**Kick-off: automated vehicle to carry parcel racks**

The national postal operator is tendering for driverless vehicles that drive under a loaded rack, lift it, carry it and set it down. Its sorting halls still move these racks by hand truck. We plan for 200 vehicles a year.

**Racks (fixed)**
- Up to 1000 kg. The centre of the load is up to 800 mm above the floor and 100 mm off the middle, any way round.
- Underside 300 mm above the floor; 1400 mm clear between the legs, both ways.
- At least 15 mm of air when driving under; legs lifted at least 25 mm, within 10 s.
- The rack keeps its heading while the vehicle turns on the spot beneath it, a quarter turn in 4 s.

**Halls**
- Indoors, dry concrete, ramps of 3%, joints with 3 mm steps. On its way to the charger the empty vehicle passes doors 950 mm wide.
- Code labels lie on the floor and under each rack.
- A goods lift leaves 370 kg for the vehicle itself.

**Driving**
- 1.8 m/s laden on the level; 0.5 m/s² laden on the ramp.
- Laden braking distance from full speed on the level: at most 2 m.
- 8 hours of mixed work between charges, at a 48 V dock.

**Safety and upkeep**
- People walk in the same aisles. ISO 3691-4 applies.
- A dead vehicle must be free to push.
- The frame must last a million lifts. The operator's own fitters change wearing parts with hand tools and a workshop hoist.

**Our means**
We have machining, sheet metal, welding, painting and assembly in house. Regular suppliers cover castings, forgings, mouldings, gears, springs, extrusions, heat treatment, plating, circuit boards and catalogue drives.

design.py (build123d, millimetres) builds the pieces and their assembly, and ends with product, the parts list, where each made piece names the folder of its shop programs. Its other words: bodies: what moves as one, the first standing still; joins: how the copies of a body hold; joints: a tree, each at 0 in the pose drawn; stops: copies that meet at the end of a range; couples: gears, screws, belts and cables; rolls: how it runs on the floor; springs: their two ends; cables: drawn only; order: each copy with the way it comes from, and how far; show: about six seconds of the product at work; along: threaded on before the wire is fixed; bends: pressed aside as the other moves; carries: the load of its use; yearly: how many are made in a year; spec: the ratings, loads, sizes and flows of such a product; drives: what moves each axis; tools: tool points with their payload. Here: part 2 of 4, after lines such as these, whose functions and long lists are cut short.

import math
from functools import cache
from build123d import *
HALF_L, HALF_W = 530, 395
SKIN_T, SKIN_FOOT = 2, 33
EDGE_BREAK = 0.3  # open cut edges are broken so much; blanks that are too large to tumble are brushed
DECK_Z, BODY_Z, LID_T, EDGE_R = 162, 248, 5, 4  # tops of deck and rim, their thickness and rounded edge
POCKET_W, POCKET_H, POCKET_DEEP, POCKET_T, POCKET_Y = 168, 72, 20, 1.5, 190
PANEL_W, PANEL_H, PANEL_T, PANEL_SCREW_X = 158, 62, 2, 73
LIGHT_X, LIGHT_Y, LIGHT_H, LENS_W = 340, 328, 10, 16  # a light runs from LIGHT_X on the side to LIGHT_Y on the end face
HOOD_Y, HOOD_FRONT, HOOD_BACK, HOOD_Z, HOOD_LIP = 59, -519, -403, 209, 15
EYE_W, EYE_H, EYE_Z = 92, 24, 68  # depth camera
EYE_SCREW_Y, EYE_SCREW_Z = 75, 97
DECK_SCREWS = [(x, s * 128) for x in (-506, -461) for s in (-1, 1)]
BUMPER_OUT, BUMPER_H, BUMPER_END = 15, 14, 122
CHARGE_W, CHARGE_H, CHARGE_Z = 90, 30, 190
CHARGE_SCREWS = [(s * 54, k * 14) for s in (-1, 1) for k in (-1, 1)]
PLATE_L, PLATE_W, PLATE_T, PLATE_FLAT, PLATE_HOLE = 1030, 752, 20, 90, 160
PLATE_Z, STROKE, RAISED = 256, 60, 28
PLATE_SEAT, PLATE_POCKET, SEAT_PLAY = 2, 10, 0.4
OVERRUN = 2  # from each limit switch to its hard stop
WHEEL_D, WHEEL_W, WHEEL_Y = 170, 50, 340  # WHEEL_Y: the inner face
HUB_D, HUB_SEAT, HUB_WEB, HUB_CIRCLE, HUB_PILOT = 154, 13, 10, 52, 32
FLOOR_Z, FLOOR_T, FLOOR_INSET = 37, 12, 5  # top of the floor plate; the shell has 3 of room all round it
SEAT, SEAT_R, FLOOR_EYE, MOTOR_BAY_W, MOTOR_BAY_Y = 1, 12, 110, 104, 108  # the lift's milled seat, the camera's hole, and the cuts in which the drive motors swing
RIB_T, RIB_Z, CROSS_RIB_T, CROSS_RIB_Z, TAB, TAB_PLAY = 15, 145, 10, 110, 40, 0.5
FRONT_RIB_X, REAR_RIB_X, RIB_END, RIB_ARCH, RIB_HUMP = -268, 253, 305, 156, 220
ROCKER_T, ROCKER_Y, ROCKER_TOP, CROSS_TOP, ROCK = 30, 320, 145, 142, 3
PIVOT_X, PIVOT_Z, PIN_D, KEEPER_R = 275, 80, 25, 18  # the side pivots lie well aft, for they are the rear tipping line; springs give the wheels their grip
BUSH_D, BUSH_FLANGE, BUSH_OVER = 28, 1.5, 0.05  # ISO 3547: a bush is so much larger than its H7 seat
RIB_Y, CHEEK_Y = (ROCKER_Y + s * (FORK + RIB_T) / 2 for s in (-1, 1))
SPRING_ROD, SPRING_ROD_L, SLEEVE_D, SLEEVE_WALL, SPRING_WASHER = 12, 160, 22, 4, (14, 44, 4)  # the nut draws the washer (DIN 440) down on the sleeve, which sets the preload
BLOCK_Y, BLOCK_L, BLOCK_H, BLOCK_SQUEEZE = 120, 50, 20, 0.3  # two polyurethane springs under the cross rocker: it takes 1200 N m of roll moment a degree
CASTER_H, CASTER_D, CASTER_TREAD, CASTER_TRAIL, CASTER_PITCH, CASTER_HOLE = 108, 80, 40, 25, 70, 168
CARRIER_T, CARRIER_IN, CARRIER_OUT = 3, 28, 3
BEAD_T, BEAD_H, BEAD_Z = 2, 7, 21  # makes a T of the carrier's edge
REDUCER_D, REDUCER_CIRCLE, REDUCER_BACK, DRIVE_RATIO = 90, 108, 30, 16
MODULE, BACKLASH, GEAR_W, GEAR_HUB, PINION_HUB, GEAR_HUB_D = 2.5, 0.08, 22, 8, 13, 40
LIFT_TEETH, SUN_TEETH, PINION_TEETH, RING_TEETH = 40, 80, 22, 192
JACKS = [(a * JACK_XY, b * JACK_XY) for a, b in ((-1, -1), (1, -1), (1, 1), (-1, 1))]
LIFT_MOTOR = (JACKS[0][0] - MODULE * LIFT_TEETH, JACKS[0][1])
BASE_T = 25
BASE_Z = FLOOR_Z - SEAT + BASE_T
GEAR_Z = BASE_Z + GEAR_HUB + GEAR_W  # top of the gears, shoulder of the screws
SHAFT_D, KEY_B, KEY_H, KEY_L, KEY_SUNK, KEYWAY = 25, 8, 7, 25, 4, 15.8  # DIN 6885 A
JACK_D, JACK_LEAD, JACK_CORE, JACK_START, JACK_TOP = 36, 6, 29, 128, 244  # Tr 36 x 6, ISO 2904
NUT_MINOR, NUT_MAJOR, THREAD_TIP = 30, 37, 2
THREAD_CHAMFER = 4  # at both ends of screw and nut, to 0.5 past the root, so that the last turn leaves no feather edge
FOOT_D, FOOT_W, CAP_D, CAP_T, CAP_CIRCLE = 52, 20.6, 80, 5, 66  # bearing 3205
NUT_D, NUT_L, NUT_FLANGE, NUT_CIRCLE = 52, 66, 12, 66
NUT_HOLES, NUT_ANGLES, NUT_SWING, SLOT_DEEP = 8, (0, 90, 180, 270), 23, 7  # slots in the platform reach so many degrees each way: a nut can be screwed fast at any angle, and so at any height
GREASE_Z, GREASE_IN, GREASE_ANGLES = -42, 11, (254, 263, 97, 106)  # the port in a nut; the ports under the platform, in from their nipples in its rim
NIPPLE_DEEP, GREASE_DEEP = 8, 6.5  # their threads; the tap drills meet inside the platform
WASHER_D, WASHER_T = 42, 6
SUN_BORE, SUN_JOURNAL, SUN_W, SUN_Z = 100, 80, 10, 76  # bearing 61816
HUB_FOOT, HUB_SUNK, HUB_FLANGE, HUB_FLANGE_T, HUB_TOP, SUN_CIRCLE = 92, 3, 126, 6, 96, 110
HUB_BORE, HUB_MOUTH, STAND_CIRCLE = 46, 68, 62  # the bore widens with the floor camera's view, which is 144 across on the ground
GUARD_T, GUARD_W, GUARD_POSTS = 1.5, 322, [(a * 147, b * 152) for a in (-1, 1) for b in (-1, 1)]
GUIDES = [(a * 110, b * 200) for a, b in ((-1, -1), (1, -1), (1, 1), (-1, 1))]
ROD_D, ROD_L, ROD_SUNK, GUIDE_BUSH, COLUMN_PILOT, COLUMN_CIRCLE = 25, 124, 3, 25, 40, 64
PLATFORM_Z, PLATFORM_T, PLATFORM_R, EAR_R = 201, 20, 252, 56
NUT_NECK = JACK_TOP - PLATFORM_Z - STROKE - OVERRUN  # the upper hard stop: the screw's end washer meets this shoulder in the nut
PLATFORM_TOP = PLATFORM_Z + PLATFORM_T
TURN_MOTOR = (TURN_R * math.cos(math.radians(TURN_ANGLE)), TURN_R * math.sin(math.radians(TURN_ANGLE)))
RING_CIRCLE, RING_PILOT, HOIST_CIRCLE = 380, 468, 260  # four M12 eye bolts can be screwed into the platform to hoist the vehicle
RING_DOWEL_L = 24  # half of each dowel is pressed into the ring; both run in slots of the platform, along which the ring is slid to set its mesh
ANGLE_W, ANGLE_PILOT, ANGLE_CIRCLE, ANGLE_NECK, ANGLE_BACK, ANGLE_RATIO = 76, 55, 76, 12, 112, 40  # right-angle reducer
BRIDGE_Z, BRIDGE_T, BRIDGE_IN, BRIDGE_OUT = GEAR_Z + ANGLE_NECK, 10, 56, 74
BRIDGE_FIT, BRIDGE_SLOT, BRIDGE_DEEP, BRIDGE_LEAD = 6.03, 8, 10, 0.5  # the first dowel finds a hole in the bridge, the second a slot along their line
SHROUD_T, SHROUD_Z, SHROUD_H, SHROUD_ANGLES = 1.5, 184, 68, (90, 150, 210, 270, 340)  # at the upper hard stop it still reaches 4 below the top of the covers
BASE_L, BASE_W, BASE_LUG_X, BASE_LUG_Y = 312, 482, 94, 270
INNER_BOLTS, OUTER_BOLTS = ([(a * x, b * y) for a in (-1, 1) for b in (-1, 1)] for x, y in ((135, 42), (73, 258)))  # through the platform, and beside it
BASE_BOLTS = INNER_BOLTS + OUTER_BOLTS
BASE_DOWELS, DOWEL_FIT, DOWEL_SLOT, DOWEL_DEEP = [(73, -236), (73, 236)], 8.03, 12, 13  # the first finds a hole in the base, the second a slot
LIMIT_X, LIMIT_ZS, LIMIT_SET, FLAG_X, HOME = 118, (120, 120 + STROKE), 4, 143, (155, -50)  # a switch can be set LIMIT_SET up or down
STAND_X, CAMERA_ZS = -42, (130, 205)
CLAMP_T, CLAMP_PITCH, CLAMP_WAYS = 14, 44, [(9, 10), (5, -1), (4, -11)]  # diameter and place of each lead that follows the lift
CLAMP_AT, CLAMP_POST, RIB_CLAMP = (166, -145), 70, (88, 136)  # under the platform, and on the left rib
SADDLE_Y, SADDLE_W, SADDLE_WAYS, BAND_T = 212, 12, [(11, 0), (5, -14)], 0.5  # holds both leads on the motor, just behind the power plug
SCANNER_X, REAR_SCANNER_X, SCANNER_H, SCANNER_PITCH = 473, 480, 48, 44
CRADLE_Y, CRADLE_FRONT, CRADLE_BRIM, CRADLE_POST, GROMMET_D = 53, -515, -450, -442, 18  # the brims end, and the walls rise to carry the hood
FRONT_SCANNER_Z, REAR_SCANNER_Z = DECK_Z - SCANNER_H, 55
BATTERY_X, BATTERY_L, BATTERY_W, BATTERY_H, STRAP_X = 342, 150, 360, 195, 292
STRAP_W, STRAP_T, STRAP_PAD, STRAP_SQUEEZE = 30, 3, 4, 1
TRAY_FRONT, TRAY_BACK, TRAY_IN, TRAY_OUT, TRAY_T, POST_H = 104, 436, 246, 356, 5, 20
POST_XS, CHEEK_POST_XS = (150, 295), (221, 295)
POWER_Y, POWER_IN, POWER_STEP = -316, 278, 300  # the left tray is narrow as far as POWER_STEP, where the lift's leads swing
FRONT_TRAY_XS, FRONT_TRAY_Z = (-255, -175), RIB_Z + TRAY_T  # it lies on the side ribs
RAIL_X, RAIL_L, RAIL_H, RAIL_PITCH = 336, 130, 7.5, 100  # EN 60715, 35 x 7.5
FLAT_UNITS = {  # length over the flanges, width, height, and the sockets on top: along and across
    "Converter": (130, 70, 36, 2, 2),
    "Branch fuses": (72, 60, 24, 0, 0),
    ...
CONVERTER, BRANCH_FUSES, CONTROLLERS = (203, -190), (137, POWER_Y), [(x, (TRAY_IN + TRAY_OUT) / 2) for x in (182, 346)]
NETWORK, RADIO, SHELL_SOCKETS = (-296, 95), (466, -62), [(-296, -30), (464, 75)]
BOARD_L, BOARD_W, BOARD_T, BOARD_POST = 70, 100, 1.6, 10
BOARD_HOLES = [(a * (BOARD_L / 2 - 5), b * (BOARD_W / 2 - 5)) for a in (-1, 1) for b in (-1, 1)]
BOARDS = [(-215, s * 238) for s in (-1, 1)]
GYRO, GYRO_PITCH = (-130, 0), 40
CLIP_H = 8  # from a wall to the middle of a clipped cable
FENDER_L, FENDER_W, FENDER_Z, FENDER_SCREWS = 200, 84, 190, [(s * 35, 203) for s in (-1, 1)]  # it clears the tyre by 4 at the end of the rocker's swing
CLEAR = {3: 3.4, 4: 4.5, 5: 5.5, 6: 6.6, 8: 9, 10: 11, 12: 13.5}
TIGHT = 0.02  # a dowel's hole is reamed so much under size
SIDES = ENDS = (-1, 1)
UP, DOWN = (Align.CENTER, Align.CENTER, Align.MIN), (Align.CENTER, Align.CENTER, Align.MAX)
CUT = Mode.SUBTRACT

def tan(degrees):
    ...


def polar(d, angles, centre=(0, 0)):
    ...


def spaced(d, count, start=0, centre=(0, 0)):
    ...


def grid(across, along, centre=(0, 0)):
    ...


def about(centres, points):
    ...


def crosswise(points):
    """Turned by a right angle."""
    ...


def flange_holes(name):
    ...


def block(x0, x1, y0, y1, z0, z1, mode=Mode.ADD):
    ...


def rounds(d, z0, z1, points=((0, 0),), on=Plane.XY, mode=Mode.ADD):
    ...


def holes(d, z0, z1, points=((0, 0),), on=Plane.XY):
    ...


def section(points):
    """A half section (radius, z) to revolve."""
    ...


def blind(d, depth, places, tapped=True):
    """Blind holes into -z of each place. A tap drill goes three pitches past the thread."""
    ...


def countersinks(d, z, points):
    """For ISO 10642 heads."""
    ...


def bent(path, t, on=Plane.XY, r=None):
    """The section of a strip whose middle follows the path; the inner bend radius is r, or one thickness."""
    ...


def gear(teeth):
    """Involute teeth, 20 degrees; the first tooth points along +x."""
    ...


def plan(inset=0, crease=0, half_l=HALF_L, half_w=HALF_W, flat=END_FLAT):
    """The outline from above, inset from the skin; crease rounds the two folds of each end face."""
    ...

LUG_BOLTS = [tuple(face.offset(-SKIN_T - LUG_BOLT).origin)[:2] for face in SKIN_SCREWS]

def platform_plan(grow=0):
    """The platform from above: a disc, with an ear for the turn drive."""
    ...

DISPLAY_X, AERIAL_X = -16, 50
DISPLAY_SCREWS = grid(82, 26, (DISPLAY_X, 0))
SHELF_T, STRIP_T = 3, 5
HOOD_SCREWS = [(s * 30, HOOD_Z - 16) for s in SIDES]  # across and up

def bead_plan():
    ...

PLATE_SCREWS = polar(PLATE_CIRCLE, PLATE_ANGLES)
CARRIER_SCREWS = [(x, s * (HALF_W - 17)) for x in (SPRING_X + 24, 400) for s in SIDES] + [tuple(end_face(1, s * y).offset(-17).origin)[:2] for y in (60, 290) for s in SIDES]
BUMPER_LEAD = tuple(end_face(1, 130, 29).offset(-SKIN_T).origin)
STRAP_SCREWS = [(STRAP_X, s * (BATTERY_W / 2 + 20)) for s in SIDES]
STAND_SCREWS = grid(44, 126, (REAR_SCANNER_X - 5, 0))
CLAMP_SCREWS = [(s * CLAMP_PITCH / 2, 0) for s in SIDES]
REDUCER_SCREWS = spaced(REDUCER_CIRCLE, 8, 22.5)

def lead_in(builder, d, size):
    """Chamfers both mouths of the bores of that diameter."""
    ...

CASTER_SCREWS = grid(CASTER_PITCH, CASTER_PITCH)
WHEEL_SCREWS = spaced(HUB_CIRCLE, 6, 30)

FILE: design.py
def make_bumper_carrier():
    with BuildPart() as carrier:
        with BuildSketch():
            add(plan(-CARRIER_OUT, 30))
            add(plan(CARRIER_IN), mode=CUT)
            with Locations((BUMPER_END + 4, 0)):
                Rectangle(800, 1000, align=(Align.MAX, Align.CENTER), mode=CUT)
            with Locations(*{(round(abs(x), 3), round(y, 3)) for x, y in LUG_BOLTS}):
                Circle(12, mode=CUT)  # clears the bolts of the shell, at either end
        extrude(amount=-CARRIER_T)
        chamfer(carrier.edges().group_by(Axis.Z)[0], EDGE_BREAK)
        holes(CLEAR[5], -CARRIER_T, 0, CARRIER_SCREWS)
    return carrier.part


def make_bumper_bead():
    with BuildPart() as bead:
        extrude(bead_plan(), BEAD_H)
        block(-600, BUMPER_END + 4, -500, 500, 0, BEAD_H, CUT)
    return bead.part


# ---------------------------------------------------------------- Lift and turntable

CAP_SCREWS, NUT_SCREWS = spaced(CAP_CIRCLE, 4, 45), polar(NUT_CIRCLE, NUT_ANGLES)
COLUMN_SCREWS, SUN_SCREWS, ANGLE_SCREWS = spaced(COLUMN_CIRCLE, 4, 45), spaced(SUN_CIRCLE, 4, 45), spaced(ANGLE_CIRCLE, 4, 45)
BRIDGE_LEG = (BRIDGE_IN + BRIDGE_OUT) / 2
BRIDGE_SCREWS, BRIDGE_DOWELS = grid(48, 2 * BRIDGE_LEG), [(0, s * BRIDGE_LEG) for s in SIDES]
LIMIT_SCREWS, FLAG_SCREWS = [(LIMIT_X + 22, s * 12) for s in SIDES], [(FLAG_X + 18, s * 8) for s in SIDES]
GYRO_SCREWS, CAMERA_STAND_SCREWS = [(GYRO[0], s * GYRO_PITCH / 2) for s in SIDES], spaced(STAND_CIRCLE, 4, 45)
RING_SCREWS, RING_DOWELS = spaced(RING_CIRCLE, 8, 22.5), spaced(RING_CIRCLE, 2)
SHROUD_SCREWS, NIPPLES = ([Rot(0, 0, a) * Pos(PLATFORM_R, 0, PLATFORM_T / 2) * Rot(0, 90, 0) for a in angles] for angles in (SHROUD_ANGLES, GREASE_ANGLES))
GREASE_PORTS = [Rot(0, 0, a) * Pos(PLATFORM_R - GREASE_IN, 0, 0) * Rot(0, 180, 0) for a in GREASE_ANGLES]


def motor_bays():
    with Locations(*[(0, s * (MOTOR_BAY_Y + 100)) for s in SIDES]):
        Rectangle(MOTOR_BAY_W, 200, mode=CUT)


def make_lift_base():
    with BuildPart() as base:
        with BuildSketch() as outline:
            Rectangle(BASE_L, BASE_W)
            Rectangle(2 * BASE_LUG_X, 2 * BASE_LUG_Y)
            with Locations(LIFT_MOTOR):
                Rectangle(ANGLE_W, 2 * BRIDGE_OUT + 8)
                Rectangle(100, 2 * BRIDGE_OUT + 8, align=(Align.MIN, Align.CENTER))
            motor_bays()
            fillet(outline.vertices(), 10)
        extrude(amount=-BASE_T)
        holes(FOOT_D, -FOOT_W, 0, JACKS)
        for d, points in (
            (FOOT_D - 7, JACKS),
            (HUB_FOOT, [(0, 0)]),
            (WASHER_D + 4, [LIFT_MOTOR]),
            (COLUMN_PILOT, GUIDES),
            (CLEAR[10], BASE_BOLTS),
            (CLEAR[8], about([LIFT_MOTOR], BRIDGE_SCREWS)),
            (6 - TIGHT, about([LIFT_MOTOR], BRIDGE_DOWELS)),
            (6, about(GUIDES, COLUMN_SCREWS)),
            (5, about(JACKS, CAP_SCREWS) + LIMIT_SCREWS + SUN_SCREWS + GUARD_POSTS),
            (4, GYRO_SCREWS),
        ):
            holes(d, -BASE_T, 0, points)
        holes(14, -BASE_T, 9 - BASE_T, about([LIFT_MOTOR], BRIDGE_SCREWS))
        chamfer(base.edges().group_by(Axis.Z)[-1].filter_by(lambda e: e.is_closed and e.radius > 15), 0.5)
        holes(DOWEL_FIT, -BASE_T, DOWEL_DEEP - BASE_T, BASE_DOWELS[:1])
        with BuildSketch(Plane.XY.offset(-BASE_T)):
            with Locations(BASE_DOWELS[1]):
                SlotOverall(DOWEL_SLOT, DOWEL_FIT, rotation=90)
        extrude(amount=DOWEL_DEEP, mode=CUT)
        chamfer(base.edges().group_by(Axis.Z)[0].filter_by(lambda e: any(math.dist(tuple(e @ 0.5)[:2], dowel) < DOWEL_SLOT for dowel in BASE_DOWELS)), 1)
    return base.part


def make_bearing_cap():
    with BuildPart() as cap:
        Cylinder(CAP_D / 2, CAP_T, align=UP)
        holes(FOOT_D - 7, 0, CAP_T)
        holes(CLEAR[5], 0, CAP_T, CAP_SCREWS)
        countersinks(5, CAP_T, CAP_SCREWS)
    return cap.part


KEY_Z = (GEAR_HUB + GEAR_W) / 2  # from the shoulder
FOOT_END = BASE_Z - FOOT_W - GEAR_Z  # where the lock nut bears, from the screw's shoulder


def keyseat(z):
    with BuildSketch(Plane((SHAFT_D / 2 - KEY_SUNK, 0, z), (0, 0, 1), (1, 0, 0))) as seat:
        SlotOverall(KEY_L, KEY_B)
    extrude(seat.sketch, KEY_H, mode=CUT)


def trapezoid_groove(root, crest, z0, z1):
    """Right-handed, 30 degrees between the flanks. On +x its middle lies at z0, and again every lead."""
    clear = crest + math.copysign(0.5, crest - root)
    half = THREAD_TIP / 2 + abs(clear - root) * tan(15)
    outline = section([(root, -THREAD_TIP / 2), (clear, -half), (clear, half), (root, THREAD_TIP / 2)])
    turn = Solid.sweep(outline.face(), Wire([Edge.make_helix(JACK_LEAD, JACK_LEAD, root)]), is_frenet=True)
    for k in range(math.ceil((z1 - z0) / JACK_LEAD)):
        add(Pos(0, 0, z0 + k * JACK_LEAD) * turn, mode=CUT, clean=False)


def make_lift_screw(threaded=True):
    r, major, core, start, top = SHAFT_D / 2, JACK_D / 2, JACK_D / 2 - THREAD_CHAMFER, JACK_START - GEAR_Z, JACK_TOP - GEAR_Z
    with BuildPart() as screw:
        foot = [(0, FOOT_END - 10), (r - 1, FOOT_END - 10), (r, FOOT_END - 9), (r, FOOT_END - 1), (r - 1.25, FOOT_END - 1), (r - 1.25, FOOT_END + 2), (r, FOOT_END + 2), (r, 0)]  # M25 x 1.5
        thread = [(core, start), (major, start + THREAD_CHAMFER), (major, top - THREAD_CHAMFER), (core, top)]
        revolve(section([*foot, (major, 0), (major, start - 12), (core, start - 12), *thread, (0, top)]), Axis.Z)
        keyseat(-KEY_Z)
        blind(8, 21, [(0, 0, top)])
        if threaded:
            trapezoid_groove(JACK_CORE / 2, major, start - JACK_LEAD, top + 3)
    return screw.part


NUT_PHASE = (JACK_START + JACK_LEAD / 2 - JACK_LEAD / (2 * LIFT_TEETH) - PLATFORM_Z - RAISED) % JACK_LEAD  # its groove meets the screw's ridge


def make_lift_nut(threaded=True):
    body, pilot, bore, room, neck = NUT_D / 2, NUT_D / 2 - 0.03, NUT_MINOR / 2, WASHER_D / 2 + 1, NUT_NECK
    with BuildPart() as nut:
        outside = [(body, -NUT_L), (body, -NUT_FLANGE), (40, -NUT_FLANGE), (40, 0), (pilot, 0), (pilot, 9), (pilot - 1, 10)]
        thread = [(bore + THREAD_CHAMFER, neck), (bore, neck - THREAD_CHAMFER), (bore, THREAD_CHAMFER - NUT_L), (bore + THREAD_CHAMFER, -NUT_L)]
        revolve(section([*outside, (room, 10), (room, neck), *thread]), Axis.Z)
        holes(6, -NUT_FLANGE, 0, spaced(NUT_CIRCLE, NUT_HOLES))
        holes(6, 0, body, [(0, GREASE_Z)], Plane.YZ)  # grease enters in the middle of the thread
        if threaded:
            trapezoid_groove(NUT_MAJOR / 2, bore, NUT_PHASE - NUT_L - 2 * JACK_LEAD, neck + 3)
    return nut.part


def make_end_washer():
    with BuildPart() as washer:
        Cylinder(WASHER_D / 2, WASHER_T, align=UP)
        holes(CLEAR[8], 0, WASHER_T)
        countersinks(8, WASHER_T, [(0, 0)])
    return washer.part


def keyed_gear(teeth, hub):
    with BuildPart() as wheel:
        rounds(GEAR_HUB_D, 0, hub)
        extrude(Pos(0, 0, hub) * gear(teeth), GEAR_W, dir=(0, 0, 1))
        holes(SHAFT_D, 0, hub + GEAR_W)
        lead_in(wheel, SHAFT_D, 0.8)
        block(0, KEYWAY, -KEY_B / 2, KEY_B / 2, 0, hub + GEAR_W, CUT)
    return wheel.part


def make_lift_gear():
    return keyed_gear(LIFT_TEETH, GEAR_HUB)


def make_turn_pinion():
    return keyed_gear(PINION_TEETH, PINION_HUB)


SUN_SEAT = SUN_Z - (GEAR_Z - GEAR_W)  # underside of the bearing in the sun gear


def make_sun_gear():
    with BuildPart() as sun:
        extrude(gear(SUN_TEETH), GEAR_W, dir=(0, 0, 1))
        holes(SUN_BORE - 6, 0, GEAR_W)
        holes(SUN_BORE, 0, SUN_SEAT + SUN_W)
        holes(103.5, SUN_SEAT - 3.15, SUN_SEAT)  # DIN 472, 100 x 3
        chamfer(sun.edges().group_by(Axis.Z)[0].filter_by(lambda e: e.is_closed), 0.5)
    return sun.part


def make_sun_hub():
    foot, rim, seat, low, top = HUB_FOOT / 2 - 0.02, HUB_FLANGE / 2, SUN_JOURNAL / 2, SUN_Z - BASE_Z, HUB_TOP - BASE_Z
    flange = [(foot - 0.5, -HUB_SUNK), (foot, 0.5 - HUB_SUNK), (foot, 0), (rim, 0), (rim, HUB_FLANGE_T), (seat + 2, HUB_FLANGE_T), (seat + 2, low), (seat, low)]
    groove = [(seat, low + SUN_W), (38.25, low + SUN_W), (38.25, low + SUN_W + 2.65), (seat, low + SUN_W + 2.65)]  # DIN 471, 80 x 2.5
    with BuildPart() as hub:
        revolve(section([(HUB_MOUTH / 2, -HUB_SUNK), *flange, *groove, (seat, top - 1), (seat - 1, top), (HUB_BORE / 2, top)]), Axis.Z)
        holes(CLEAR[5], 0, HUB_FLANGE_T, SUN_SCREWS)
        countersinks(5, HUB_FLANGE_T, SUN_SCREWS)
        blind(5, 8, [(x, y, top) for x, y in CAMERA_STAND_SCREWS])
    return hub.part


def make_gear_guard():
    """Covers the gears, and carries the leads of the cameras and limit switches."""
    with BuildPart() as guard:
        with BuildSketch() as outline:
            Rectangle(GUARD_W, GUARD_W)
            motor_bays()
            with Locations((LIMIT_X - 4, 0)):
                Rectangle(100, 52, align=(Align.MIN, Align.CENTER), mode=CUT)
            fillet(outline.vertices(), 6)
        extrude(amount=GUARD_T)
        for d, points in ((HUB_BORE, [(0, 0)]), (JACK_D + 4, JACKS), (18, INNER_BOLTS), (CLEAR[5], GUARD_POSTS + CAMERA_STAND_SCREWS)):
            holes(d, 0, GUARD_T, points)
    return guard.part


def make_motor_bridge():
    high = BRIDGE_Z - BASE_Z
    with BuildPart() as bridge:
        Box(ANGLE_W, 2 * BRIDGE_OUT, high, align=UP)
        block(-ANGLE_W, ANGLE_W, -BRIDGE_IN, BRIDGE_IN, 0, high - BRIDGE_T, CUT)
        holes(ANGLE_PILOT, 0, high)
        holes(CLEAR[6], 0, high, ANGLE_SCREWS)
        with Locations(Pos(0, 0, high - BRIDGE_T) * Rot(180, 0, 0)):
            countersinks(6, 0, ANGLE_SCREWS)
        blind(8, 18, [Pos(x, y, 0) * Rot(180, 0, 0) for x, y in BRIDGE_SCREWS])
        blind(BRIDGE_FIT, BRIDGE_DEEP, [Pos(*BRIDGE_DOWELS[0], 0) * Rot(180, 0, 0)], tapped=False)
        with BuildSketch():
            with Locations(BRIDGE_DOWELS[1]):
                SlotOverall(BRIDGE_SLOT, BRIDGE_FIT, rotation=90)
        extrude(amount=BRIDGE_DEEP, mode=CUT)
        chamfer(bridge.edges().group_by(Axis.Z)[0].filter_by(lambda e: any(math.dist(tuple(e @ 0.5)[:2], dowel) < BRIDGE_FIT for dowel in BRIDGE_DOWELS)), BRIDGE_LEAD)
    return bridge.part


COLUMN_H = PLATFORM_Z - OVERRUN - BASE_Z  # its top is the lower hard stop
COLUMN_SEAT = COLUMN_H - 1 - 2 * GUIDE_BUSH


def make_guide_column():
    pilot, bush = COLUMN_PILOT / 2 - 0.02, BUSH_D / 2
    with BuildPart() as column:
        outside = [(13, -6), (pilot - 0.8, -6), (pilot, -5.2), (pilot, 0), (40, 0), (40, 8), (22, 8), (22, COLUMN_H)]
        revolve(section([*outside, (bush + 0.8, COLUMN_H), (bush, COLUMN_H - 0.8), (bush, COLUMN_SEAT), (13, COLUMN_SEAT)]), Axis.Z)
        holes(CLEAR[6], 0, 8, COLUMN_SCREWS)
    return column.part


def make_guide_rod():
    r = ROD_D / 2 - 0.02
    with BuildPart() as rod:
        revolve(section([(0, 0), (r - 0.5, 0), (r, -0.5), (r, 1 - ROD_L), (r - 1, -ROD_L), (0, -ROD_L)]), Axis.Z)
        blind(8, 20, [(0, 0, 0)])
    return rod.part


def make_platform():
    sunk = about([TURN_MOTOR], ANGLE_SCREWS)
    with BuildPart() as platform:
        extrude(platform_plan(), PLATFORM_T, dir=(0, 0, 1))
        for d, points in (
            (PLATE_HOLE, [(0, 0)]),
            (NUT_D, JACKS),
            (ANGLE_PILOT, [TURN_MOTOR]),
            (CLEAR[6], sunk),
            (CLEAR[8], GUIDES),
            (8, RING_SCREWS),
            (4, FLAG_SCREWS),
            (5, about([CLAMP_AT], CLAMP_SCREWS)),
            (12, spaced(HOIST_CIRCLE, 4)),
            (12.5, [HOME]),
            (18, INNER_BOLTS),  # the lift is bolted down, and taken out, in one piece
        ):
            holes(d, 0, PLATFORM_T, points)
        holes(11, PLATFORM_T - 7, PLATFORM_T, sunk)
        holes(14, PLATFORM_T - 9, PLATFORM_T, GUIDES)
        holes(ROD_D, 0, ROD_SUNK, GUIDES)
        chamfer(platform.edges().group_by(Axis.Z)[0].filter_by(lambda e: e.is_closed and 12 < e.radius < 30), 0.5)
        for width, depth in ((CLEAR[6], PLATFORM_T), (11, SLOT_DEEP)):
            with BuildSketch(Plane.XY.offset(PLATFORM_T)):
                for jack in JACKS:
                    for a in NUT_ANGLES:
                        SlotArc(Edge.make_three_point_arc(*polar(NUT_CIRCLE, (a - NUT_SWING, a, a + NUT_SWING), jack)), width)
            extrude(amount=depth, dir=(0, 0, -1), mode=CUT)
        with BuildSketch(Plane.XY.offset(PLATFORM_T)):  # both along the line of the dowels, so that their pitch is free
            with Locations(*RING_DOWELS):
                SlotOverall(DOWEL_SLOT, DOWEL_FIT)
        extrude(amount=-DOWEL_DEEP, mode=CUT)
        chamfer(platform.edges().group_by(Axis.Z)[-1].filter_by(lambda e: any(math.dist(tuple(e @ 0.5)[:2], dowel) < DOWEL_SLOT for dowel in RING_DOWELS)), 1)
        blind(4, 10, SHROUD_SCREWS)
        blind(6, NIPPLE_DEEP, NIPPLES)
        blind(6, GREASE_DEEP, GREASE_PORTS)
    return platform.part


def make_lift_shroud():
    seam = platform_plan().edges().filter_by(GeomType.LINE).sort_by(Axis.X)[-1]
    with BuildPart() as shroud:
        with BuildSketch(Plane.XY.offset(SHROUD_Z - PLATFORM_Z)):
            add(platform_plan(SHROUD_T))
            add(platform_plan(), mode=CUT)
            with Locations(seam @ 0.5):
                Rectangle(20, 1, rotation=Vector(1, 0).get_signed_angle(seam % 0.5, Vector(0, 0, 1)) + 90, mode=CUT)
        extrude(amount=SHROUD_H, dir=(0, 0, 1))
        for place in SHROUD_SCREWS:
            holes(CLEAR[4] + 0.5, -1, 5, on=Plane(place))
        for place in NIPPLES:
            holes(11, -1, 5, on=Plane(place))
    return shroud.part


# ---------------------------------------------------------------- Brackets and trays

SCANNER_SCREWS = grid(SCANNER_PITCH, SCANNER_PITCH)
SCANNER_SOCKET = (-20, 22)  # in its side: along it and up
CRADLE_PORT = (-SCANNER_X - SCANNER_SOCKET[0], FRONT_SCANNER_Z + SCANNER_SOCKET[1])
CAMERA_SCREWS = [(s * 14, z) for z in CAMERA_ZS for s in SIDES]
EYE_DEEP, EYE_PITCH = 26, 45


def hat(half, brim, low, high, t):
    """Middle line of a hat section: the crown at low, the brims at high."""
    return [(-brim, high), (-half - t / 2, high), (-half - t / 2, low), (half + t / 2, low), (half + t / 2, high), (brim, high)]

def make_scanner_cradle():
    """Hangs under the deck. The hood lies on its side walls and is screwed to its back wall."""
    t, low, high, roof, back = SKIN_T, FRONT_SCANNER_Z, DECK_Z - LID_T, HOOD_Z - SKIN_T, HOOD_BACK - SKIN_T
    wall, floor = CRADLE_Y + t / 2, low - t / 2
    with BuildPart() as cradle:
        extrude(bent(hat(CRADLE_Y, 138, floor, high - t / 2, t), t, Plane.YZ.offset(CRADLE_FRONT)), CRADLE_BRIM - CRADLE_FRONT, dir=(1, 0, 0))
        extrude(bent([(-wall, roof), (-wall, floor), (wall, floor), (wall, roof)], t, Plane.YZ.offset(CRADLE_BRIM)), back - 2 * t - CRADLE_BRIM, dir=(1, 0, 0))
        block(CRADLE_BRIM, CRADLE_POST, -HOOD_Y, HOOD_Y, high - 8, roof, CUT)
        extrude(bent([(back - 10, floor), (back - t / 2, floor), (back - t / 2, roof - 3)], t, Plane.XZ), CRADLE_Y - 2 * t, both=True)
        holes(CLEAR[5], low - t, low, about([(-SCANNER_X, 0)], SCANNER_SCREWS))
        holes(5.4, back - t, back, HOOD_SCREWS, Plane.YZ)
        holes(5.4, high - t, high, DECK_SCREWS)
        holes(GROMMET_D, 0, HOOD_Y, [CRADLE_PORT], Plane.XZ)
    return cradle.part


def make_scanner_stand():
    t = SKIN_T
    with BuildPart() as stand:
        extrude(bent(hat(45, 73, REAR_SCANNER_Z - t / 2, FLOOR_Z + t / 2, t), t, Plane.YZ.offset(REAR_SCANNER_X - 37)), 70, dir=(1, 0, 0))
        holes(CLEAR[5], FLOOR_Z, REAR_SCANNER_Z, about([(REAR_SCANNER_X, 0)], SCANNER_SCREWS) + STAND_SCREWS)
    return stand.part


def make_eye_bracket():
    t = POCKET_T
    with BuildPart() as bracket:
        extrude(bent(hat(EYE_W / 2 + 6, EYE_SCREW_Y + 10, -EYE_DEEP - t / 2, -SKIN_T - t / 2, t), t, Plane.XZ.offset(10 - EYE_Z)), EYE_SCREW_Z - EYE_Z + 18, dir=(0, 1, 0))
        holes(6.4, -10, 0, [(s * EYE_SCREW_Y, EYE_SCREW_Z) for s in SIDES])
        holes(CLEAR[3], -40, -10, [(s * EYE_PITCH / 2, EYE_Z) for s in SIDES])
        holes(12, -40, -10, [(0, EYE_Z + 2)])
    return bracket.part


CHANNEL_Z = BATTERY_H - STRAP_T - STRAP_PAD + STRAP_SQUEEZE  # the strap presses two pads on this floor in the battery's lid


def make_battery_strap():
    with BuildPart() as strap:
        middle = hat(BATTERY_W / 2 + 0.5, BATTERY_W / 2 + 30, FLOOR_Z + BATTERY_H - STRAP_T / 2, FLOOR_Z + STRAP_T / 2, STRAP_T)
        extrude(bent(middle, STRAP_T, Plane.YZ.offset(STRAP_X)), STRAP_W / 2, both=True)
        holes(CLEAR[6] + 1, FLOOR_Z, FLOOR_Z + STRAP_T, STRAP_SCREWS)
    return strap.part


GUARD_Z = HUB_TOP + GUARD_T


def make_camera_stand():
    with BuildPart() as stand:
        extrude(bent([(40, GUARD_Z + 1.5), (STAND_X - 1.5, GUARD_Z + 1.5), (STAND_X - 1.5, CAMERA_ZS[1] + 15)], 3, Plane.XZ), 36, both=True)
        holes(HUB_BORE, GUARD_Z, GUARD_Z + 3)
        holes(CLEAR[5], GUARD_Z, GUARD_Z + 3, CAMERA_STAND_SCREWS)
        holes(CLEAR[4], STAND_X - 3, STAND_X, CAMERA_SCREWS, Plane.YZ)
    return stand.part


def make_limit_bracket():
    with BuildPart() as bracket:
        extrude(bent([(LIMIT_X + 33, BASE_Z + 1.5), (LIMIT_X + 1.5, BASE_Z + 1.5), (LIMIT_X + 1.5, LIMIT_ZS[1] + 15)], 3, Plane.XZ), 22, both=True)
        holes(CLEAR[5], BASE_Z, BASE_Z + 3, LIMIT_SCREWS)
        with BuildSketch(Plane.YZ.offset(LIMIT_X)):
            with Locations(*[(0, z) for z in LIMIT_ZS]):
                SlotCenterToCenter(2 * LIMIT_SET, 12.5, rotation=90)
        extrude(amount=3, mode=CUT)
    return bracket.part


def make_limit_flag():
    """Its lower end covers the lower switch at the foot of the stroke, and uncovers the upper one at the top."""
    with BuildPart() as flag:
        extrude(bent([(FLAG_X + 25, -1), (FLAG_X + 1, -1), (FLAG_X + 1, LIMIT_ZS[0] - PLATFORM_Z)], 2, Plane.XZ), 15, both=True)
        holes(CLEAR[4], -2, 0, FLAG_SCREWS)
    return flag.part


def make_wheel_guard():
    """On the hump of a side rib; it carries the leads over the tyre."""
    face, t = RIB_Y + RIB_T / 2, SKIN_T
    with BuildPart() as guard:
        extrude(bent([(face + t / 2, RIB_HUMP - 8), (face + t / 2, FENDER_Z - t / 2), (face + FENDER_W, FENDER_Z - t / 2)], t, Plane.YZ), FENDER_L / 2, both=True)
        holes(CLEAR[4], -face - t, -face, FENDER_SCREWS, Plane.XZ)
    return guard.part


TRAY_POSTS = [[(x, s * y) for xs, y in ((POST_XS, RIB_Y), (CHEEK_POST_XS, CHEEK_Y)) for x in xs] for s in SIDES]
FRONT_TRAY_SCREWS = [(x, s * RIB_Y) for s in SIDES for x in FRONT_TRAY_XS]
RAIL_SCREWS = [(RAIL_X + s * RAIL_PITCH / 2, POWER_Y) for s in (-1, 1)]
CONTACTORS, CONTACTOR_PITCH, FUSE, FUSE_PITCH = [(x, POWER_Y) for x in (246, 196)], 58, (419, -(TRAY_IN + TRAY_OUT) / 2), 96
POWER_SCREWS = about(CONTACTORS, [(0, s * CONTACTOR_PITCH / 2) for s in SIDES]) + about([FUSE], [(0, s * FUSE_PITCH / 2) for s in SIDES]) + about([BRANCH_FUSES], crosswise(flange_holes("Branch fuses")))
SIGNAL_SCREWS = about(CONTROLLERS[:1], flange_holes("Safety controller")) + about(CONTROLLERS[1:], flange_holes("Main controller"))
FRONT_SCREWS = about([NETWORK], crosswise(flange_holes("Network switch"))) + about(SHELL_SOCKETS[:1], crosswise(flange_holes("Shell socket")))
BOARD_POSTS = about(BOARDS, crosswise(BOARD_HOLES))


def tray(corners, posts, tapped):
    with BuildPart() as plate:
        with BuildSketch() as outline:
            Polygon(*corners, align=None)
            fillet(outline.vertices(), 6)
        extrude(amount=TRAY_T, dir=(0, 0, -1))
        holes(CLEAR[5], -TRAY_T, 0, posts)
        countersinks(5, 0, posts)
        holes(4, -TRAY_T, 0, tapped)
    return plate.part


def make_power_tray():
    corners = [(TRAY_FRONT, TRAY_OUT), (TRAY_BACK, TRAY_OUT), (TRAY_BACK, TRAY_IN), (POWER_STEP + 30, TRAY_IN), (POWER_STEP, POWER_IN), (TRAY_FRONT, POWER_IN)]
    return tray([(x, -y) for x, y in corners], TRAY_POSTS[0], RAIL_SCREWS + POWER_SCREWS)


def make_signal_tray():
    return tray([(TRAY_FRONT, TRAY_IN), (TRAY_BACK, TRAY_IN), (TRAY_BACK, TRAY_OUT), (TRAY_FRONT, TRAY_OUT)], TRAY_POSTS[1], SIGNAL_SCREWS)


def make_front_tray():
    """Goes round the lift's way out, under the opening in the top of the shell."""
    half = [(-262, 190), (-178, 190), (-162, 205), (-162, RIB_Y + RIB_T / 2), (-275, RIB_Y + RIB_T / 2), (-330, 200)]
    with BuildPart() as plate:
        add(tray([*half, *[(x, -y) for x, y in half[::-1]]], FRONT_TRAY_SCREWS, FRONT_SCREWS))
        holes(3, -TRAY_T, 0, BOARD_POSTS)
    return plate.part


BOARD_PLUGS = [(-27, y) for y in (-32, -16, 0, 16, 32)] + [(27, y) for y in (-16, 16)]  # bus, two lights, speaker, programmer and two inputs


def make_io_board():
    with BuildPart() as board:
        Box(BOARD_L, BOARD_W, BOARD_T, align=UP)
        holes(3.2, 0, BOARD_T, BOARD_HOLES)
    return board.part


# ---------------------------------------------------------------- Bought parts

HEADS = {  # diameter and height of the head, size of the key
    "ISO4762": {3: (5.5, 3, 2.5), 4: (7, 4, 3), 5: (8.5, 5, 4), 6: (10, 6, 5), 8: (13, 8, 6), 10: (16, 10, 8), 12: (18, 12, 10)},
    "ISO7380": {3: (5.7, 1.65, 2), 4: (7.6, 2.2, 2.5), 5: (9.5, 2.75, 3), 6: (10.5, 3.3, 4), 8: (14, 4.4, 5)},
    "ISO10642": {5: (11.2, 0, 3), 6: (13.44, 0, 4), 8: (17.9, 0, 5)},
}


def hexagon(flats, z0, z1, mode=Mode.ADD):
    with BuildSketch(Plane.XY.offset(z0)) as outline:
        RegularPolygon(flats / 2, 6, major_radius=False)
    extrude(outline.sketch, z1 - z0, mode=mode)


@cache
def make_screw(name):
    standard, size = name.split(" M")
    d, length = map(int, size.split("x"))
    across, high, key = HEADS[standard][d]
    r, rim = d / 2, across / 2
    head = {
        "ISO4762": [(r, 0), (rim, 0), (rim, 0.9 * high), (rim - 0.1 * high, high)],
        "ISO7380": [(r, 0), (rim, 0), (rim, 0.15 * high), (0.9 * rim, 0.4 * high), (0.68 * rim, 0.78 * high), (0.4 * rim, high)],
        "ISO10642": [(r, r - rim), (rim, 0)],
    }[standard]
    with BuildPart() as screw:
        revolve(section([(0, -length), (r - 0.4, -length), (r, 0.4 - length), *head, (0, high)]), Axis.Z)
        hexagon(key, high - 0.55 * (high or d), high, CUT)
    return screw.part


def make_ring(bore, outside, high, lead=0.3):
    """Bush, sleeve or bearing ring, standing on z = 0."""
    with BuildPart() as ring:
        Cylinder(outside / 2, high, align=UP)
        holes(bore, 0, high)
        chamfer(ring.edges().filter_by(GeomType.CIRCLE), lead)
    return ring.part


def make_dowel(d, length):
    with BuildPart() as dowel:
        Cylinder(d / 2, length, align=UP)
        chamfer(dowel.edges().filter_by(GeomType.CIRCLE), d / 10)
    return dowel.part


def make_hexagon_nut(d, flats, high, collar=0):
    with BuildPart() as nut:
        hexagon(flats, 0, high)
        if collar:
            rounds(flats - 1.5, high, high + collar)
        holes(d, 0, high + collar)
    return nut.part


def make_clinch_nut(d):
    body, high, shank = {3: (6.3, 1.5, 4.2), 4: (7.9, 2, 5.4), 5: (8.7, 2, 6.4)}[d]
    with BuildPart() as nut:
        rounds(body, 0, high)
        rounds(shank, -0.9, 0)
        holes(d, -1, high)
    return nut.part


def make_standoff(d, high, flats, stud, depth):
    with BuildPart() as post:
        hexagon(flats, 0, high)
        rounds(d, -stud, 0)
        holes(d, high - depth, high)
    return post.part


def make_lock_nut():
    with BuildPart() as nut:
        revolve(section([(12.5, 0), (16, 0), (19, -2), (19, -7), (12.5, -7)]), Axis.Z)
        with PolarLocations(19, 4):
            Box(4, 5, 20, mode=CUT)
    return nut.part


def make_circlip(inner, outer, thick):
    # a spiral ring, which has no lugs; its two turns are drawn as one
    with BuildPart() as clip:
        Cylinder(outer / 2, thick, align=UP)
        holes(inner, 0, thick)
        block(-5, 5, -outer, 0, 0, thick, CUT)
    return clip.part


def make_grommet(hole, wall, bore):
    with BuildPart() as grommet:
        Cylinder(hole / 2, wall)
        for s in SIDES:
            rounds(hole + 5, s * wall / 2, s * (wall / 2 + 1.5))
        holes(bore, -wall - 2, wall + 2)
    return grommet.part


def make_clip(d):
    """Stands on z = 0 and grips a cable that runs along x."""
    with BuildPart() as clip:
        casing(14, 14, 0, 1.5, 2)
        block(-3, 3, -1.5, 1.5, 1.5, CLIP_H)
        rounds(d + 2.4, -3, 3, [(0, CLIP_H)], Plane.YZ)
        holes(d, -3, 3, [(0, CLIP_H)], Plane.YZ)
        block(-3, 3, -0.3 * d, 0.3 * d, CLIP_H, CLIP_H + d, CUT)
    return clip.part


def make_cable_clamp(screw, pitch, thick, ways):
    """Two rubber-lined halves, which the screws draw shut; they are drawn as one"""
    with BuildPart() as clamp:
        casing(pitch + 2 * screw + 2, CLAMP_T, 0, thick, 2)
        holes(CLEAR[screw], 0, thick, [(s * pitch / 2, 0) for s in SIDES])
        for d, x in ways:
            holes(d, -CLAMP_T, CLAMP_T, [(x, thick / 2)], Plane.XZ)
    return clamp.part


def make_motor_saddle():
    """A rubber saddle for both leads, and the steel band that draws it down on the motor; they are drawn as one"""
    flat, lead = DRIVE_SERVO[0] / 2, PLUGS[DRIVE_SERVO][0][1]
    with BuildPart() as saddle:
        with BuildSketch(Plane.XZ) as outline:
            Rectangle(2 * (flat + BAND_T), 2 * (flat + BAND_T))
            chamfer(outline.vertices(), 14)
            with Locations((-5, flat)):
                Rectangle(30, lead + 9 - flat, align=UP[1:])
            fillet(outline.vertices().group_by(Axis.Y)[-1], 4)
        extrude(amount=SADDLE_W / 2, both=True)
        with BuildSketch(Plane.XZ) as motor:
            Rectangle(2 * flat, 2 * flat)
            chamfer(motor.vertices(), 13.7)
        extrude(amount=SADDLE_W, both=True, mode=CUT)
        for d, x in SADDLE_WAYS:
            holes(d, -SADDLE_W, SADDLE_W, [(x, lead)], Plane.XZ)
    return saddle.part


def make_axle_spring():
    with BuildPart() as pad:
        Box(ROCKER_T - 2, BLOCK_L, BLOCK_H, align=UP)
    return pad.part


def make_spring_rod():
    with BuildPart() as rod:
        Cylinder(SPRING_ROD / 2, SPRING_ROD_L, align=DOWN)
        chamfer(rod.edges().filter_by(GeomType.CIRCLE), 1)
    return rod.part


ELBOW_OUT = (17, 0, 10.5, "+x")


def make_grease_elbow():
    with BuildPart() as elbow:
        rounds(6, -5, 0)
        hexagon(10, 0, 5)
        rounds(10, 5, 16)
        rounds(9, -ELBOW_OUT[0], 0, on=socket_plane(*ELBOW_OUT))
        holes(2.5, -5, ELBOW_OUT[2])
        holes(3, -ELBOW_OUT[0] - 1.5, 0, on=socket_plane(*ELBOW_OUT))
    return elbow.part


def make_grease_nipple():
    with BuildPart() as nipple:
        rounds(6, -6, 0)
        hexagon(7, 0, 3)
        with Locations((0, 0, 3)):
            Cone(1, 2.8, 1.8, align=DOWN, mode=CUT)
        holes(1.5, -6, 3)
    return nipple.part


def make_strap_pad():
    with BuildPart() as pad:
        Box(STRAP_W, STRAP_W, STRAP_PAD, align=UP)
    return pad.part


def make_key():
    with BuildPart() as key:
        with BuildSketch():
            SlotOverall(KEY_L, KEY_B)
        extrude(amount=KEY_H)
        chamfer(key.edges().filter_by(Plane.XY), 0.3)
    return key.part


def make_pivot_bush():
    r = (BUSH_D + BUSH_OVER) / 2
    with BuildPart() as bush:
        revolve(section([(PIN_D / 2, -10), (r - 0.3, -10), (r, -9.4), (r, 0), (17.5, 0), (17.5, 0.5), (16.5, BUSH_FLANGE), (PIN_D / 2 + 1, BUSH_FLANGE), (PIN_D / 2, 0.5)]), Axis.Z)
    return bush.part


def make_outer_ring(bore, outside, high):
    """With the balls and seals, which stand back from both faces."""
    inner, lip = (3 * bore + outside) / 8 - 0.9, (bore + 3 * outside) / 8 + 0.9
    with BuildPart() as ring:
        add(make_ring(2 * lip, outside, high, 0.5))
        rounds(2 * lip, 0.8, high - 0.8)
        holes(2 * inner + 0.1, 0, high)
    return ring.part


def make_inner_ring(bore, outside, high):
    return make_ring(bore, (3 * bore + outside) / 4 - 1.8, high, 0.4)


CASTER_AXLE = CASTER_D / 2 - CASTER_H


def make_caster_plate():
    with BuildPart() as plate:
        with BuildSketch():
            RectangleRounded(92, 92, 8)
        extrude(amount=-6)
        rounds(68, -14, -6)
        rounds(20, -21, -14)  # king pin
        holes(CLEAR[8], -6, 0, CASTER_SCREWS)
    return plate.part


def make_caster_fork():
    with BuildPart() as fork:
        rounds(70, -23, -14)
        with BuildSketch(Plane.XZ):  # the web between the two wheels
            Polygon((-25, -23), (CASTER_TRAIL - 12, CASTER_AXLE - 8), (CASTER_TRAIL + 15, CASTER_AXLE), (30, -23), align=None)
            with Locations((CASTER_TRAIL, CASTER_AXLE)):
                Circle(15)
                Circle(7.53, mode=CUT)
        extrude(amount=6.5, both=True)
        holes(20.1, -21.1, -14)
    return fork.part


def make_caster_wheels():
    """Two wheels, each on its own ball bearings; they are drawn as one"""
    r, inner = CASTER_D / 2, 7
    outer = inner + CASTER_TREAD
    half = [(7.5, inner), (r - 2, inner), (r, inner + 2), (r, outer - 2), (r - 2, outer), (r - 9, outer), (r - 9, outer - 3), (12, outer - 3), (12, outer), (0, outer)]
    with BuildPart() as wheels:
        revolve(section([*half, *[(x, -z) for x, z in half[::-1]]]), Axis.Z)
    return wheels.part


DRIVE_SERVO, SMALL_SERVO = (80, 160, 70, 90, 19, 35), (60, 165, 50, 70, 14, 30)  # flange, length, pilot, bolt circle, shaft and its length
PLUGS = {  # the right-angle plugs of the power and the encoder lead: where each lead leaves, and which way
    DRIVE_SERVO: [(0, 52, -78, "+z"), (0, 52, -136, "+z")],
    SMALL_SERVO: [(0, 42, -123, "-z"), (-36, 14, -147, "+y")],
}


def servo_key(servo, z0, z1, mode=Mode.ADD):
    """The key that the motor's shaft comes with, or its way in the reducer."""
    width, r = {19: 6, 14: 5}[servo[4]], servo[4] / 2
    block(0, r + width / 2 - 0.5, -width / 2, width / 2, z0, z1, mode)


def make_servo_case(servo):
    size, length, pilot, circle, shaft, _ = servo
    with BuildPart() as case:
        with BuildSketch():
            RectangleRounded(size, size, 5)
        extrude(amount=-8)
        with BuildSketch(Plane.XY.offset(-8)):  # stator and brake; the corners are relieved for the screws
            RectangleRounded(size, size, 5)
            with Locations(*spaced(circle + 8, 4, 45)):
                Circle(10, mode=CUT)
        extrude(amount=44 - length)
        with BuildSketch(Plane.XY.offset(36 - length)):  # encoder
            RegularPolygon(size / 2 - 2, 8, major_radius=False, rotation=22.5)
        extrude(amount=-36)
        rounds(pilot - 0.04, 0, 3)
        for (d, back), plug in zip(((18, 20), (14, 14)), PLUGS[servo]):
            knee = socket_plane(*plug).offset(-back)
            rounds(d, -d / 2, back, on=knee)
            rounds(d - 3, 0, 16, on=Plane(knee.origin, z_dir=(-knee.origin.X, -knee.origin.Y, 0)))
        holes(CLEAR[5], -8, 0, spaced(circle, 4, 45))
        holes(shaft + 0.1, 20 - length, 3)
        holes(size / 2 + 1, 72 - length, -18)
    return case.part


def make_servo_shaft(servo):
    size, length, _, _, shaft, out = servo
    with BuildPart() as rotor:
        rounds(shaft, 20.1 - length, out)
        chamfer(rotor.edges().group_by(Axis.Z)[-1], 0.8)
        rounds(size / 2, 72.1 - length, -18.1)
        servo_key(servo, 6, out - 2)
    return rotor.part


REDUCER_OUT = WHEEL_Y + HUB_SEAT - (ROCKER_Y - ROCKER_T / 2)  # from its seat on the rocker to the wheel's


def make_wheel_reducer():
    pilot, nose = REDUCER_D / 2 - 0.02, REDUCER_OUT - 4
    with BuildPart() as housing:
        revolve(section([(35, nose), (pilot - 1, nose), (pilot, nose - 1), (pilot, 0), (62, 0), (62, -12), (44, -12), (44, -REDUCER_BACK), (35, -REDUCER_BACK)]), Axis.Z)
        with BuildSketch(Plane.XY.offset(-REDUCER_BACK)):
            RectangleRounded(DRIVE_SERVO[0], DRIVE_SERVO[0], 5)
        extrude(amount=14)
        rounds(70, -16, 20)
        holes(DRIVE_SERVO[2], -REDUCER_BACK, 3.5 - REDUCER_BACK)
        holes(32.1, -REDUCER_BACK, 20)
        holes(40.1, -0.05, 8.05)
        holes(8, -12, 0, REDUCER_SCREWS)
        holes(5, -REDUCER_BACK, -16, spaced(DRIVE_SERVO[3], 4, 45))
    return housing.part


def make_wheel_reducer_input():
    with BuildPart() as sun:
        rounds(32, 4 - REDUCER_BACK, 19.9)
        rounds(40, 0, 8)  # its bearing
        holes(DRIVE_SERVO[4], -REDUCER_BACK, 7)
        servo_key(DRIVE_SERVO, -REDUCER_BACK, 7, CUT)
    return sun.part


def make_wheel_reducer_output():
    with BuildPart() as flange:
        rounds(69.9, 20.05, REDUCER_OUT)
        rounds(HUB_PILOT - 0.04, REDUCER_OUT, REDUCER_OUT + 6)
        chamfer(flange.edges().group_by(Axis.Z)[-1], 0.8)
        holes(8, REDUCER_OUT - 14, REDUCER_OUT, WHEEL_SCREWS)
    return flange.part


ANGLE_IN = Plane((0, ANGLE_BACK, -ANGLE_W / 2), (1, 0, 0), (0, -1, 0))  # the motor's flange; z points into the reducer
ANGLE_TIP = ANGLE_NECK + GEAR_HUB + GEAR_W - 0.5


def make_angle_reducer():
    with BuildPart() as housing:
        Box(ANGLE_W, ANGLE_W, ANGLE_W, align=DOWN)
        chamfer(housing.edges().filter_by(Axis.Z), 3)
        rounds(ANGLE_PILOT - 0.04, 0, 4)
        rounds(72, 14, ANGLE_BACK - ANGLE_W / 2, on=ANGLE_IN)  # two planetary stages
        with BuildSketch(ANGLE_IN):
            RectangleRounded(SMALL_SERVO[0], SMALL_SERVO[0], 5)
        extrude(amount=14)
        holes(SMALL_SERVO[2], 0, 3.5, on=ANGLE_IN)
        holes(24.1, 0, ANGLE_BACK, on=ANGLE_IN)
        holes(32.1, 19.95, 28.05, on=ANGLE_IN)
        holes(5, 0, 12, spaced(SMALL_SERVO[3], 4, 45), ANGLE_IN)
        holes(30.1, -66, 4)
        holes(6, -15, 0, ANGLE_SCREWS)
    return housing.part


def make_angle_reducer_input():
    with BuildPart() as shaft:
        rounds(24, 4, ANGLE_BACK - 15.5)
        rounds(32, 20, 28)  # its bearing
        holes(SMALL_SERVO[4], 0, SMALL_SERVO[5] + 2)
        servo_key(SMALL_SERVO, 0, SMALL_SERVO[5] + 2, CUT)
    return shaft.part


def make_angle_reducer_output():
    with BuildPart() as shaft:
        revolve(section([(0, -65.95), (15, -65.95), (15, ANGLE_NECK), (SHAFT_D / 2, ANGLE_NECK), (SHAFT_D / 2, ANGLE_TIP - 0.8), (SHAFT_D / 2 - 0.8, ANGLE_TIP), (0, ANGLE_TIP)]), Axis.Z)
        keyseat(ANGLE_NECK + KEY_Z)
        holes(8, ANGLE_TIP - 22, ANGLE_TIP)
    return shaft.part


RACE_R, RING_TOP = 206, PLATE_Z + PLATE_SEAT - PLATFORM_TOP  # the slewing ring stands on the platform


def make_slewing_inner():
    with BuildPart() as ring:
        revolve(section([(178, 0), (RACE_R - 2, 0), (RACE_R - 2, 13), (RACE_R + 2.9, 18), (RACE_R - 2, 23), (RACE_R - 2, 30), (178, 30)]), Axis.Z)
        holes(CLEAR[8], 0, 30, RING_SCREWS)
        holes(14, 21, 30, RING_SCREWS)
        holes(8 - TIGHT, 0, RING_DOWEL_L / 2, RING_DOWELS)
    return ring.part


def make_slewing_outer():
    bore = RACE_R - 1.93
    with BuildPart() as ring:
        extrude(Pos(0, 0, 5) * gear(RING_TEETH), GEAR_W + 2, dir=(0, 0, 1))
        rounds(RING_PILOT, 5, RING_TOP)
        chamfer(ring.edges().group_by(Axis.Z)[-1], 0.5)
        revolve(section([(0, 0), (bore, 0), (bore, 12.95), (RACE_R + 3, 18), (bore, 23.05), (bore, RING_TOP), (0, RING_TOP)]), Axis.Z, mode=CUT)
        holes(8, RING_TOP - 21, RING_TOP, PLATE_SCREWS)
    return ring.part


def casing(length, width, z0, z1, r=3):
    with BuildSketch(Plane.XY.offset(z0)) as outline:
        RectangleRounded(length, width, r)
    extrude(outline.sketch, z1 - z0)


RAIL_UNITS = {  # places along the rail, width, length, height
    "Control terminal": ([-44], 24, 70, 48),
    "Precharge relay": ([-20], 24, 70, 48),
    "Plus terminal": ([8], 32, 70, 48),
    "Minus terminal": ([40], 32, 70, 48),
    "End clamp": ([-59, 59], 6, 44, 36),
}
SOCKET_H = 3


def rail_sockets(width, length, high):
    """A row on each shoulder, and a row in the end that faces inward."""
    xs = [10 * (k - (width // 10 - 1) / 2) for k in range(width // 10)]
    return [(x, s * (length / 2 - 7), high - 14 + SOCKET_H, "+z") for s in SIDES for x in xs] + [(x, length / 2 + SOCKET_H, 20, "+y") for x in xs]


def top_sockets(length, width, high, along, across):
    return [((length - 24) * ((j + 0.5) / along - 0.5), width * ((k + 0.5) / across - 0.5), high + SOCKET_H, "+z") for j in range(along) for k in range(across)]


SWITCH_DEEP, PROXIMITY_L, CHARGE_POLE, CHARGE_STUD, DRIVER_W, SHELL_PLUG_Z = 40, 66, 23, 26, 92, 52
SOCKETS = {  # where a lead plugs in, and the way it leaves
    **{name: rail_sockets(*sizes[1:]) for name, sizes in RAIL_UNITS.items()},
    **{name: top_sockets(*sizes) for name, sizes in FLAT_UNITS.items() if sizes[3]},
    "Branch fuses": [(x, y, FLAT_UNITS["Branch fuses"][2] + SOCKET_H, "+z") for x, y in ((0, -15), (-12, 15), (12, 15))],
    "Shell socket": [(x, s * (15 + SOCKET_H), 18, way) for s, way in zip(SIDES, ("-y", "+y")) for x in (-24, -12, 0, 12, 24)],
    "Shell plug": top_sockets(*FLAT_UNITS["Shell socket"][:2], SHELL_PLUG_Z, 5, 2),
    **{name: [(0, 0, -SWITCH_DEEP, "-z")] for name in ("Stop button", "Push button", "Key switch", "Mode selector", "Supply inlet")},
    "Drive motor": PLUGS[DRIVE_SERVO],
    "Small motor": PLUGS[SMALL_SERVO],
    "Cable clamp": [(x, 0, CLAMP_T / 2, "-y") for _, x in CLAMP_WAYS],
    "Grease elbow": [ELBOW_OUT],
    "Servo driver": [(x, DRIVER_W / 2 + SOCKET_H, z, "+y") for z in (12, 32) for x in range(-50, 51, 20)],
    "Battery": [(x, -BATTERY_W / 2 - SOCKET_H, 155, "-y") for x in (55, 10)] + [(BATTERY_L / 2 + SOCKET_H, y, CHARGE_Z - FLOOR_Z, "+x") for y in (-CHARGE_POLE, CHARGE_POLE, 150)],
    "Fuse holder": [(17 + SOCKET_H, -25, 15, "+x"), (0, 40 + SOCKET_H, 22, "+y")],
    "Isolator contacts": [(-28 - SOCKET_H, 0, -38, "-x"), (-10, 0, -SWITCH_DEEP - 10 - SOCKET_H, "-z")],
    "Contactor": [(x, s * 4, 51, way) for x in (-12, 12) for s, way in zip(SIDES, ("-y", "+y"))] + [(-16, 0, 51, "-x"), (16, 0, 51, "+x"), (0, 22 + SOCKET_H, 25, "+y")],
    "Scanner": [(SCANNER_SOCKET[0], 51, SCANNER_SOCKET[1], "+y")],
    "Depth camera": [(0, 2, -EYE_DEEP, "-z")],
    "Code camera": [(28, 0, 0, "+x")],
    "Proximity switch": [(0, 0, -PROXIMITY_L, "-z")],
    "Gyro": [(-16 - SOCKET_H, 0, 13, "-x")],
    "Speaker": [(0, 22 + SOCKET_H, 26, "+y")],
    "Braking resistor": [(-20 - SOCKET_H, -60, 13, "-x")],
    "Display": [(0, 0, -16 - SOCKET_H, "-z")],
    "Aerial": [(0, 0, -14, "-z")],
    "Charge contact": [(0, 0, -CHARGE_STUD, "-z")],
    "Light strip": [(LIGHT_X - 4, HALF_W - LENS_W - STRIP_T / 2, 0, "-x")],
    "Bumper": [(*BUMPER_LEAD, "-x")],
    "IO board": [(x, y, BOARD_T, "+z") for x, y in BOARD_PLUGS],
}


def socket_plane(x, y, z, way):
    return Plane((x, y, z), z_dir=[int(way[0] + "1") * (axis == way[1]) for axis in "xyz"])


def sockets(name, d, first=0):
    for socket in SOCKETS[name][first:]:
        rounds(d, -SOCKET_H - 1, 0, on=socket_plane(*socket))


def make_scanner():
    with BuildPart() as scanner:
        casing(90, 102, 0, SCANNER_H, 6)
        rounds(80, SCANNER_H, SCANNER_H + 8)
        block(44, 45, -30, 30, 25, 42, CUT)  # status face
        holes(5, 0, 10, SCANNER_SCREWS)
        holes(14, -2, 0, on=socket_plane(*SOCKETS["Scanner"][0]))
        sockets("Scanner", 10)
    return scanner.part


def make_scanner_window():
    with BuildPart() as window:
        with Locations((0, 0, SCANNER_H + 8)):
            Cone(34, 38, 23, align=UP)
    return window.part


def make_depth_camera():
    with BuildPart() as camera:
        with BuildSketch():
            SlotOverall(EYE_W, EYE_H)
        extrude(amount=-EYE_DEEP)
        fillet(camera.edges().group_by(Axis.Z)[-1], 1.5)
        holes(11, -1.5, 0, [(x, 0) for x in (-30, -10, 8, 30)])  # lenses and projector
        holes(3, -EYE_DEEP, 6 - EYE_DEEP, [(s * EYE_PITCH / 2, 0) for s in SIDES])
    return camera.part


def make_code_camera():
    with BuildPart() as camera:
        block(STAND_X, 22, -22, 22, -22, 22)
        chamfer(camera.edges().filter_by(Axis.X), 2)
        rounds(30, 22, 30)
        holes(22, 28, 30)
        rounds(12, 22, 28, on=Plane.YZ)
        holes(4, STAND_X, STAND_X + 9, [(s * 14, 0) for s in SIDES], Plane.YZ)
    return camera.part


def make_proximity_switch():
    with BuildPart() as switch:
        rounds(12, -60, 0)
        rounds(9, -PROXIMITY_L, -60)
    return switch.part


def switch_body(bezel, high):
    """One-piece panel switch, 22 mm; the terminals are at its rear end."""
    rounds(bezel, 0, high)
    rounds(22, -14, 0)
    block(-7.5, 7.5, -7.5, 7.5, -SWITCH_DEEP, -14)


def make_stop_body():
    with BuildPart() as body:
        switch_body(27, 6)
        holes(18, 2, 6)
    return body.part


def make_stop_head():
    with BuildPart() as head:
        rounds(30, 10, 24)
        fillet(head.edges().group_by(Axis.Z)[-1], 8)
        rounds(18, 2, 10)
    return head.part


def make_button_body():
    with BuildPart() as body:
        switch_body(29, 10)
        chamfer(body.edges().group_by(Axis.Z)[-1], 1.2)
        holes(23, 5, 10)
    return body.part


def make_button_cap():
    with BuildPart() as cap:
        rounds(23, 5, 12)
        fillet(cap.edges().group_by(Axis.Z)[-1], 1)
    return cap.part


def make_key_switch():
    with BuildPart() as switch:
        switch_body(29, 10)
        rounds(20, 10, 15)
        block(-1, 1, -5, 5, 9, 15, CUT)
    return switch.part


def make_supply_inlet():
    with BuildPart() as inlet:
        switch_body(29, 6)
        holes(16, -4, 6)
        rounds(2.5, -4, 3, [(s * 3.5, 0) for s in SIDES])
    return inlet.part


def make_selector():
    with BuildPart() as switch:
        switch_body(29, 2)
        casing(32, 32, 2, 13, 4)
        casing(7, 26, 13, 17, 2)
    return switch.part


def make_switch_nut():
    with BuildPart() as nut:
        rounds(27, -5, 0)
        holes(2, -5, 0, spaced(27, 12))
        holes(22, -5, 0)
    return nut.part


def make_isolator_contacts():
    with BuildPart() as contacts:
        casing(56, 44, -SWITCH_DEEP - 10, -14)
        block(-7.5, 7.5, -7.5, 7.5, -SWITCH_DEEP, -14, CUT)
        sockets("Isolator contacts", 13)
    return contacts.part


def make_display():
    with BuildPart() as display:
        casing(92, 38, -16, 0, 2)
        casing(69, 29, 0, PANEL_T, 1)
        sockets("Display", 10)
        holes(3, -7, 0, [(x - DISPLAY_X, y) for x, y in DISPLAY_SCREWS])
    return display.part


def make_aerial():
    with BuildPart() as aerial:
        rounds(32, 0, 16)
        fillet(aerial.edges().group_by(Axis.Z)[-1], 8)
        rounds(12, -14, 0)
    return aerial.part


def make_charge_block():
    contact = make_charge_contact()
    with BuildPart() as holder:
        casing(122, 42, -20, 0)
        casing(CHARGE_W - 1, CHARGE_H - 1, 0, SKIN_T)
        for s in SIDES:
            with Locations((s * CHARGE_POLE, 0)):
                add(contact, mode=CUT)
        holes(4, -10, 0, CHARGE_SCREWS)
    return holder.part


def make_charge_contact():
    with BuildPart() as contact:
        block(-15, 15, -10, 10, -3, SKIN_T + 1)
        chamfer(contact.edges().group_by(Axis.Z)[-1], 0.8)
        block(-17, 17, -12, 12, -5, -3)
        rounds(8, -CHARGE_STUD, -5)
    return contact.part


def make_battery():
    with BuildPart() as battery:
        Box(BATTERY_L, BATTERY_W, BATTERY_H, align=UP)
        fillet(battery.edges().group_by(Axis.Z)[-1] + battery.edges().filter_by(Axis.Z), 5)
        sockets("Battery", 18)
        for s in SIDES:
            block(-30, 65, s * 85, s * 145, BATTERY_H - 40, BATTERY_H, CUT)
            rounds(12, -30, 65, [(s * 115, BATTERY_H - 7)], Plane.YZ)  # a bar handle across each recess
        with Locations((STRAP_X - BATTERY_X, 0, CHANNEL_Z)):
            Box(STRAP_W + 1, BATTERY_W, BATTERY_H, align=UP, mode=CUT)
    return battery.part
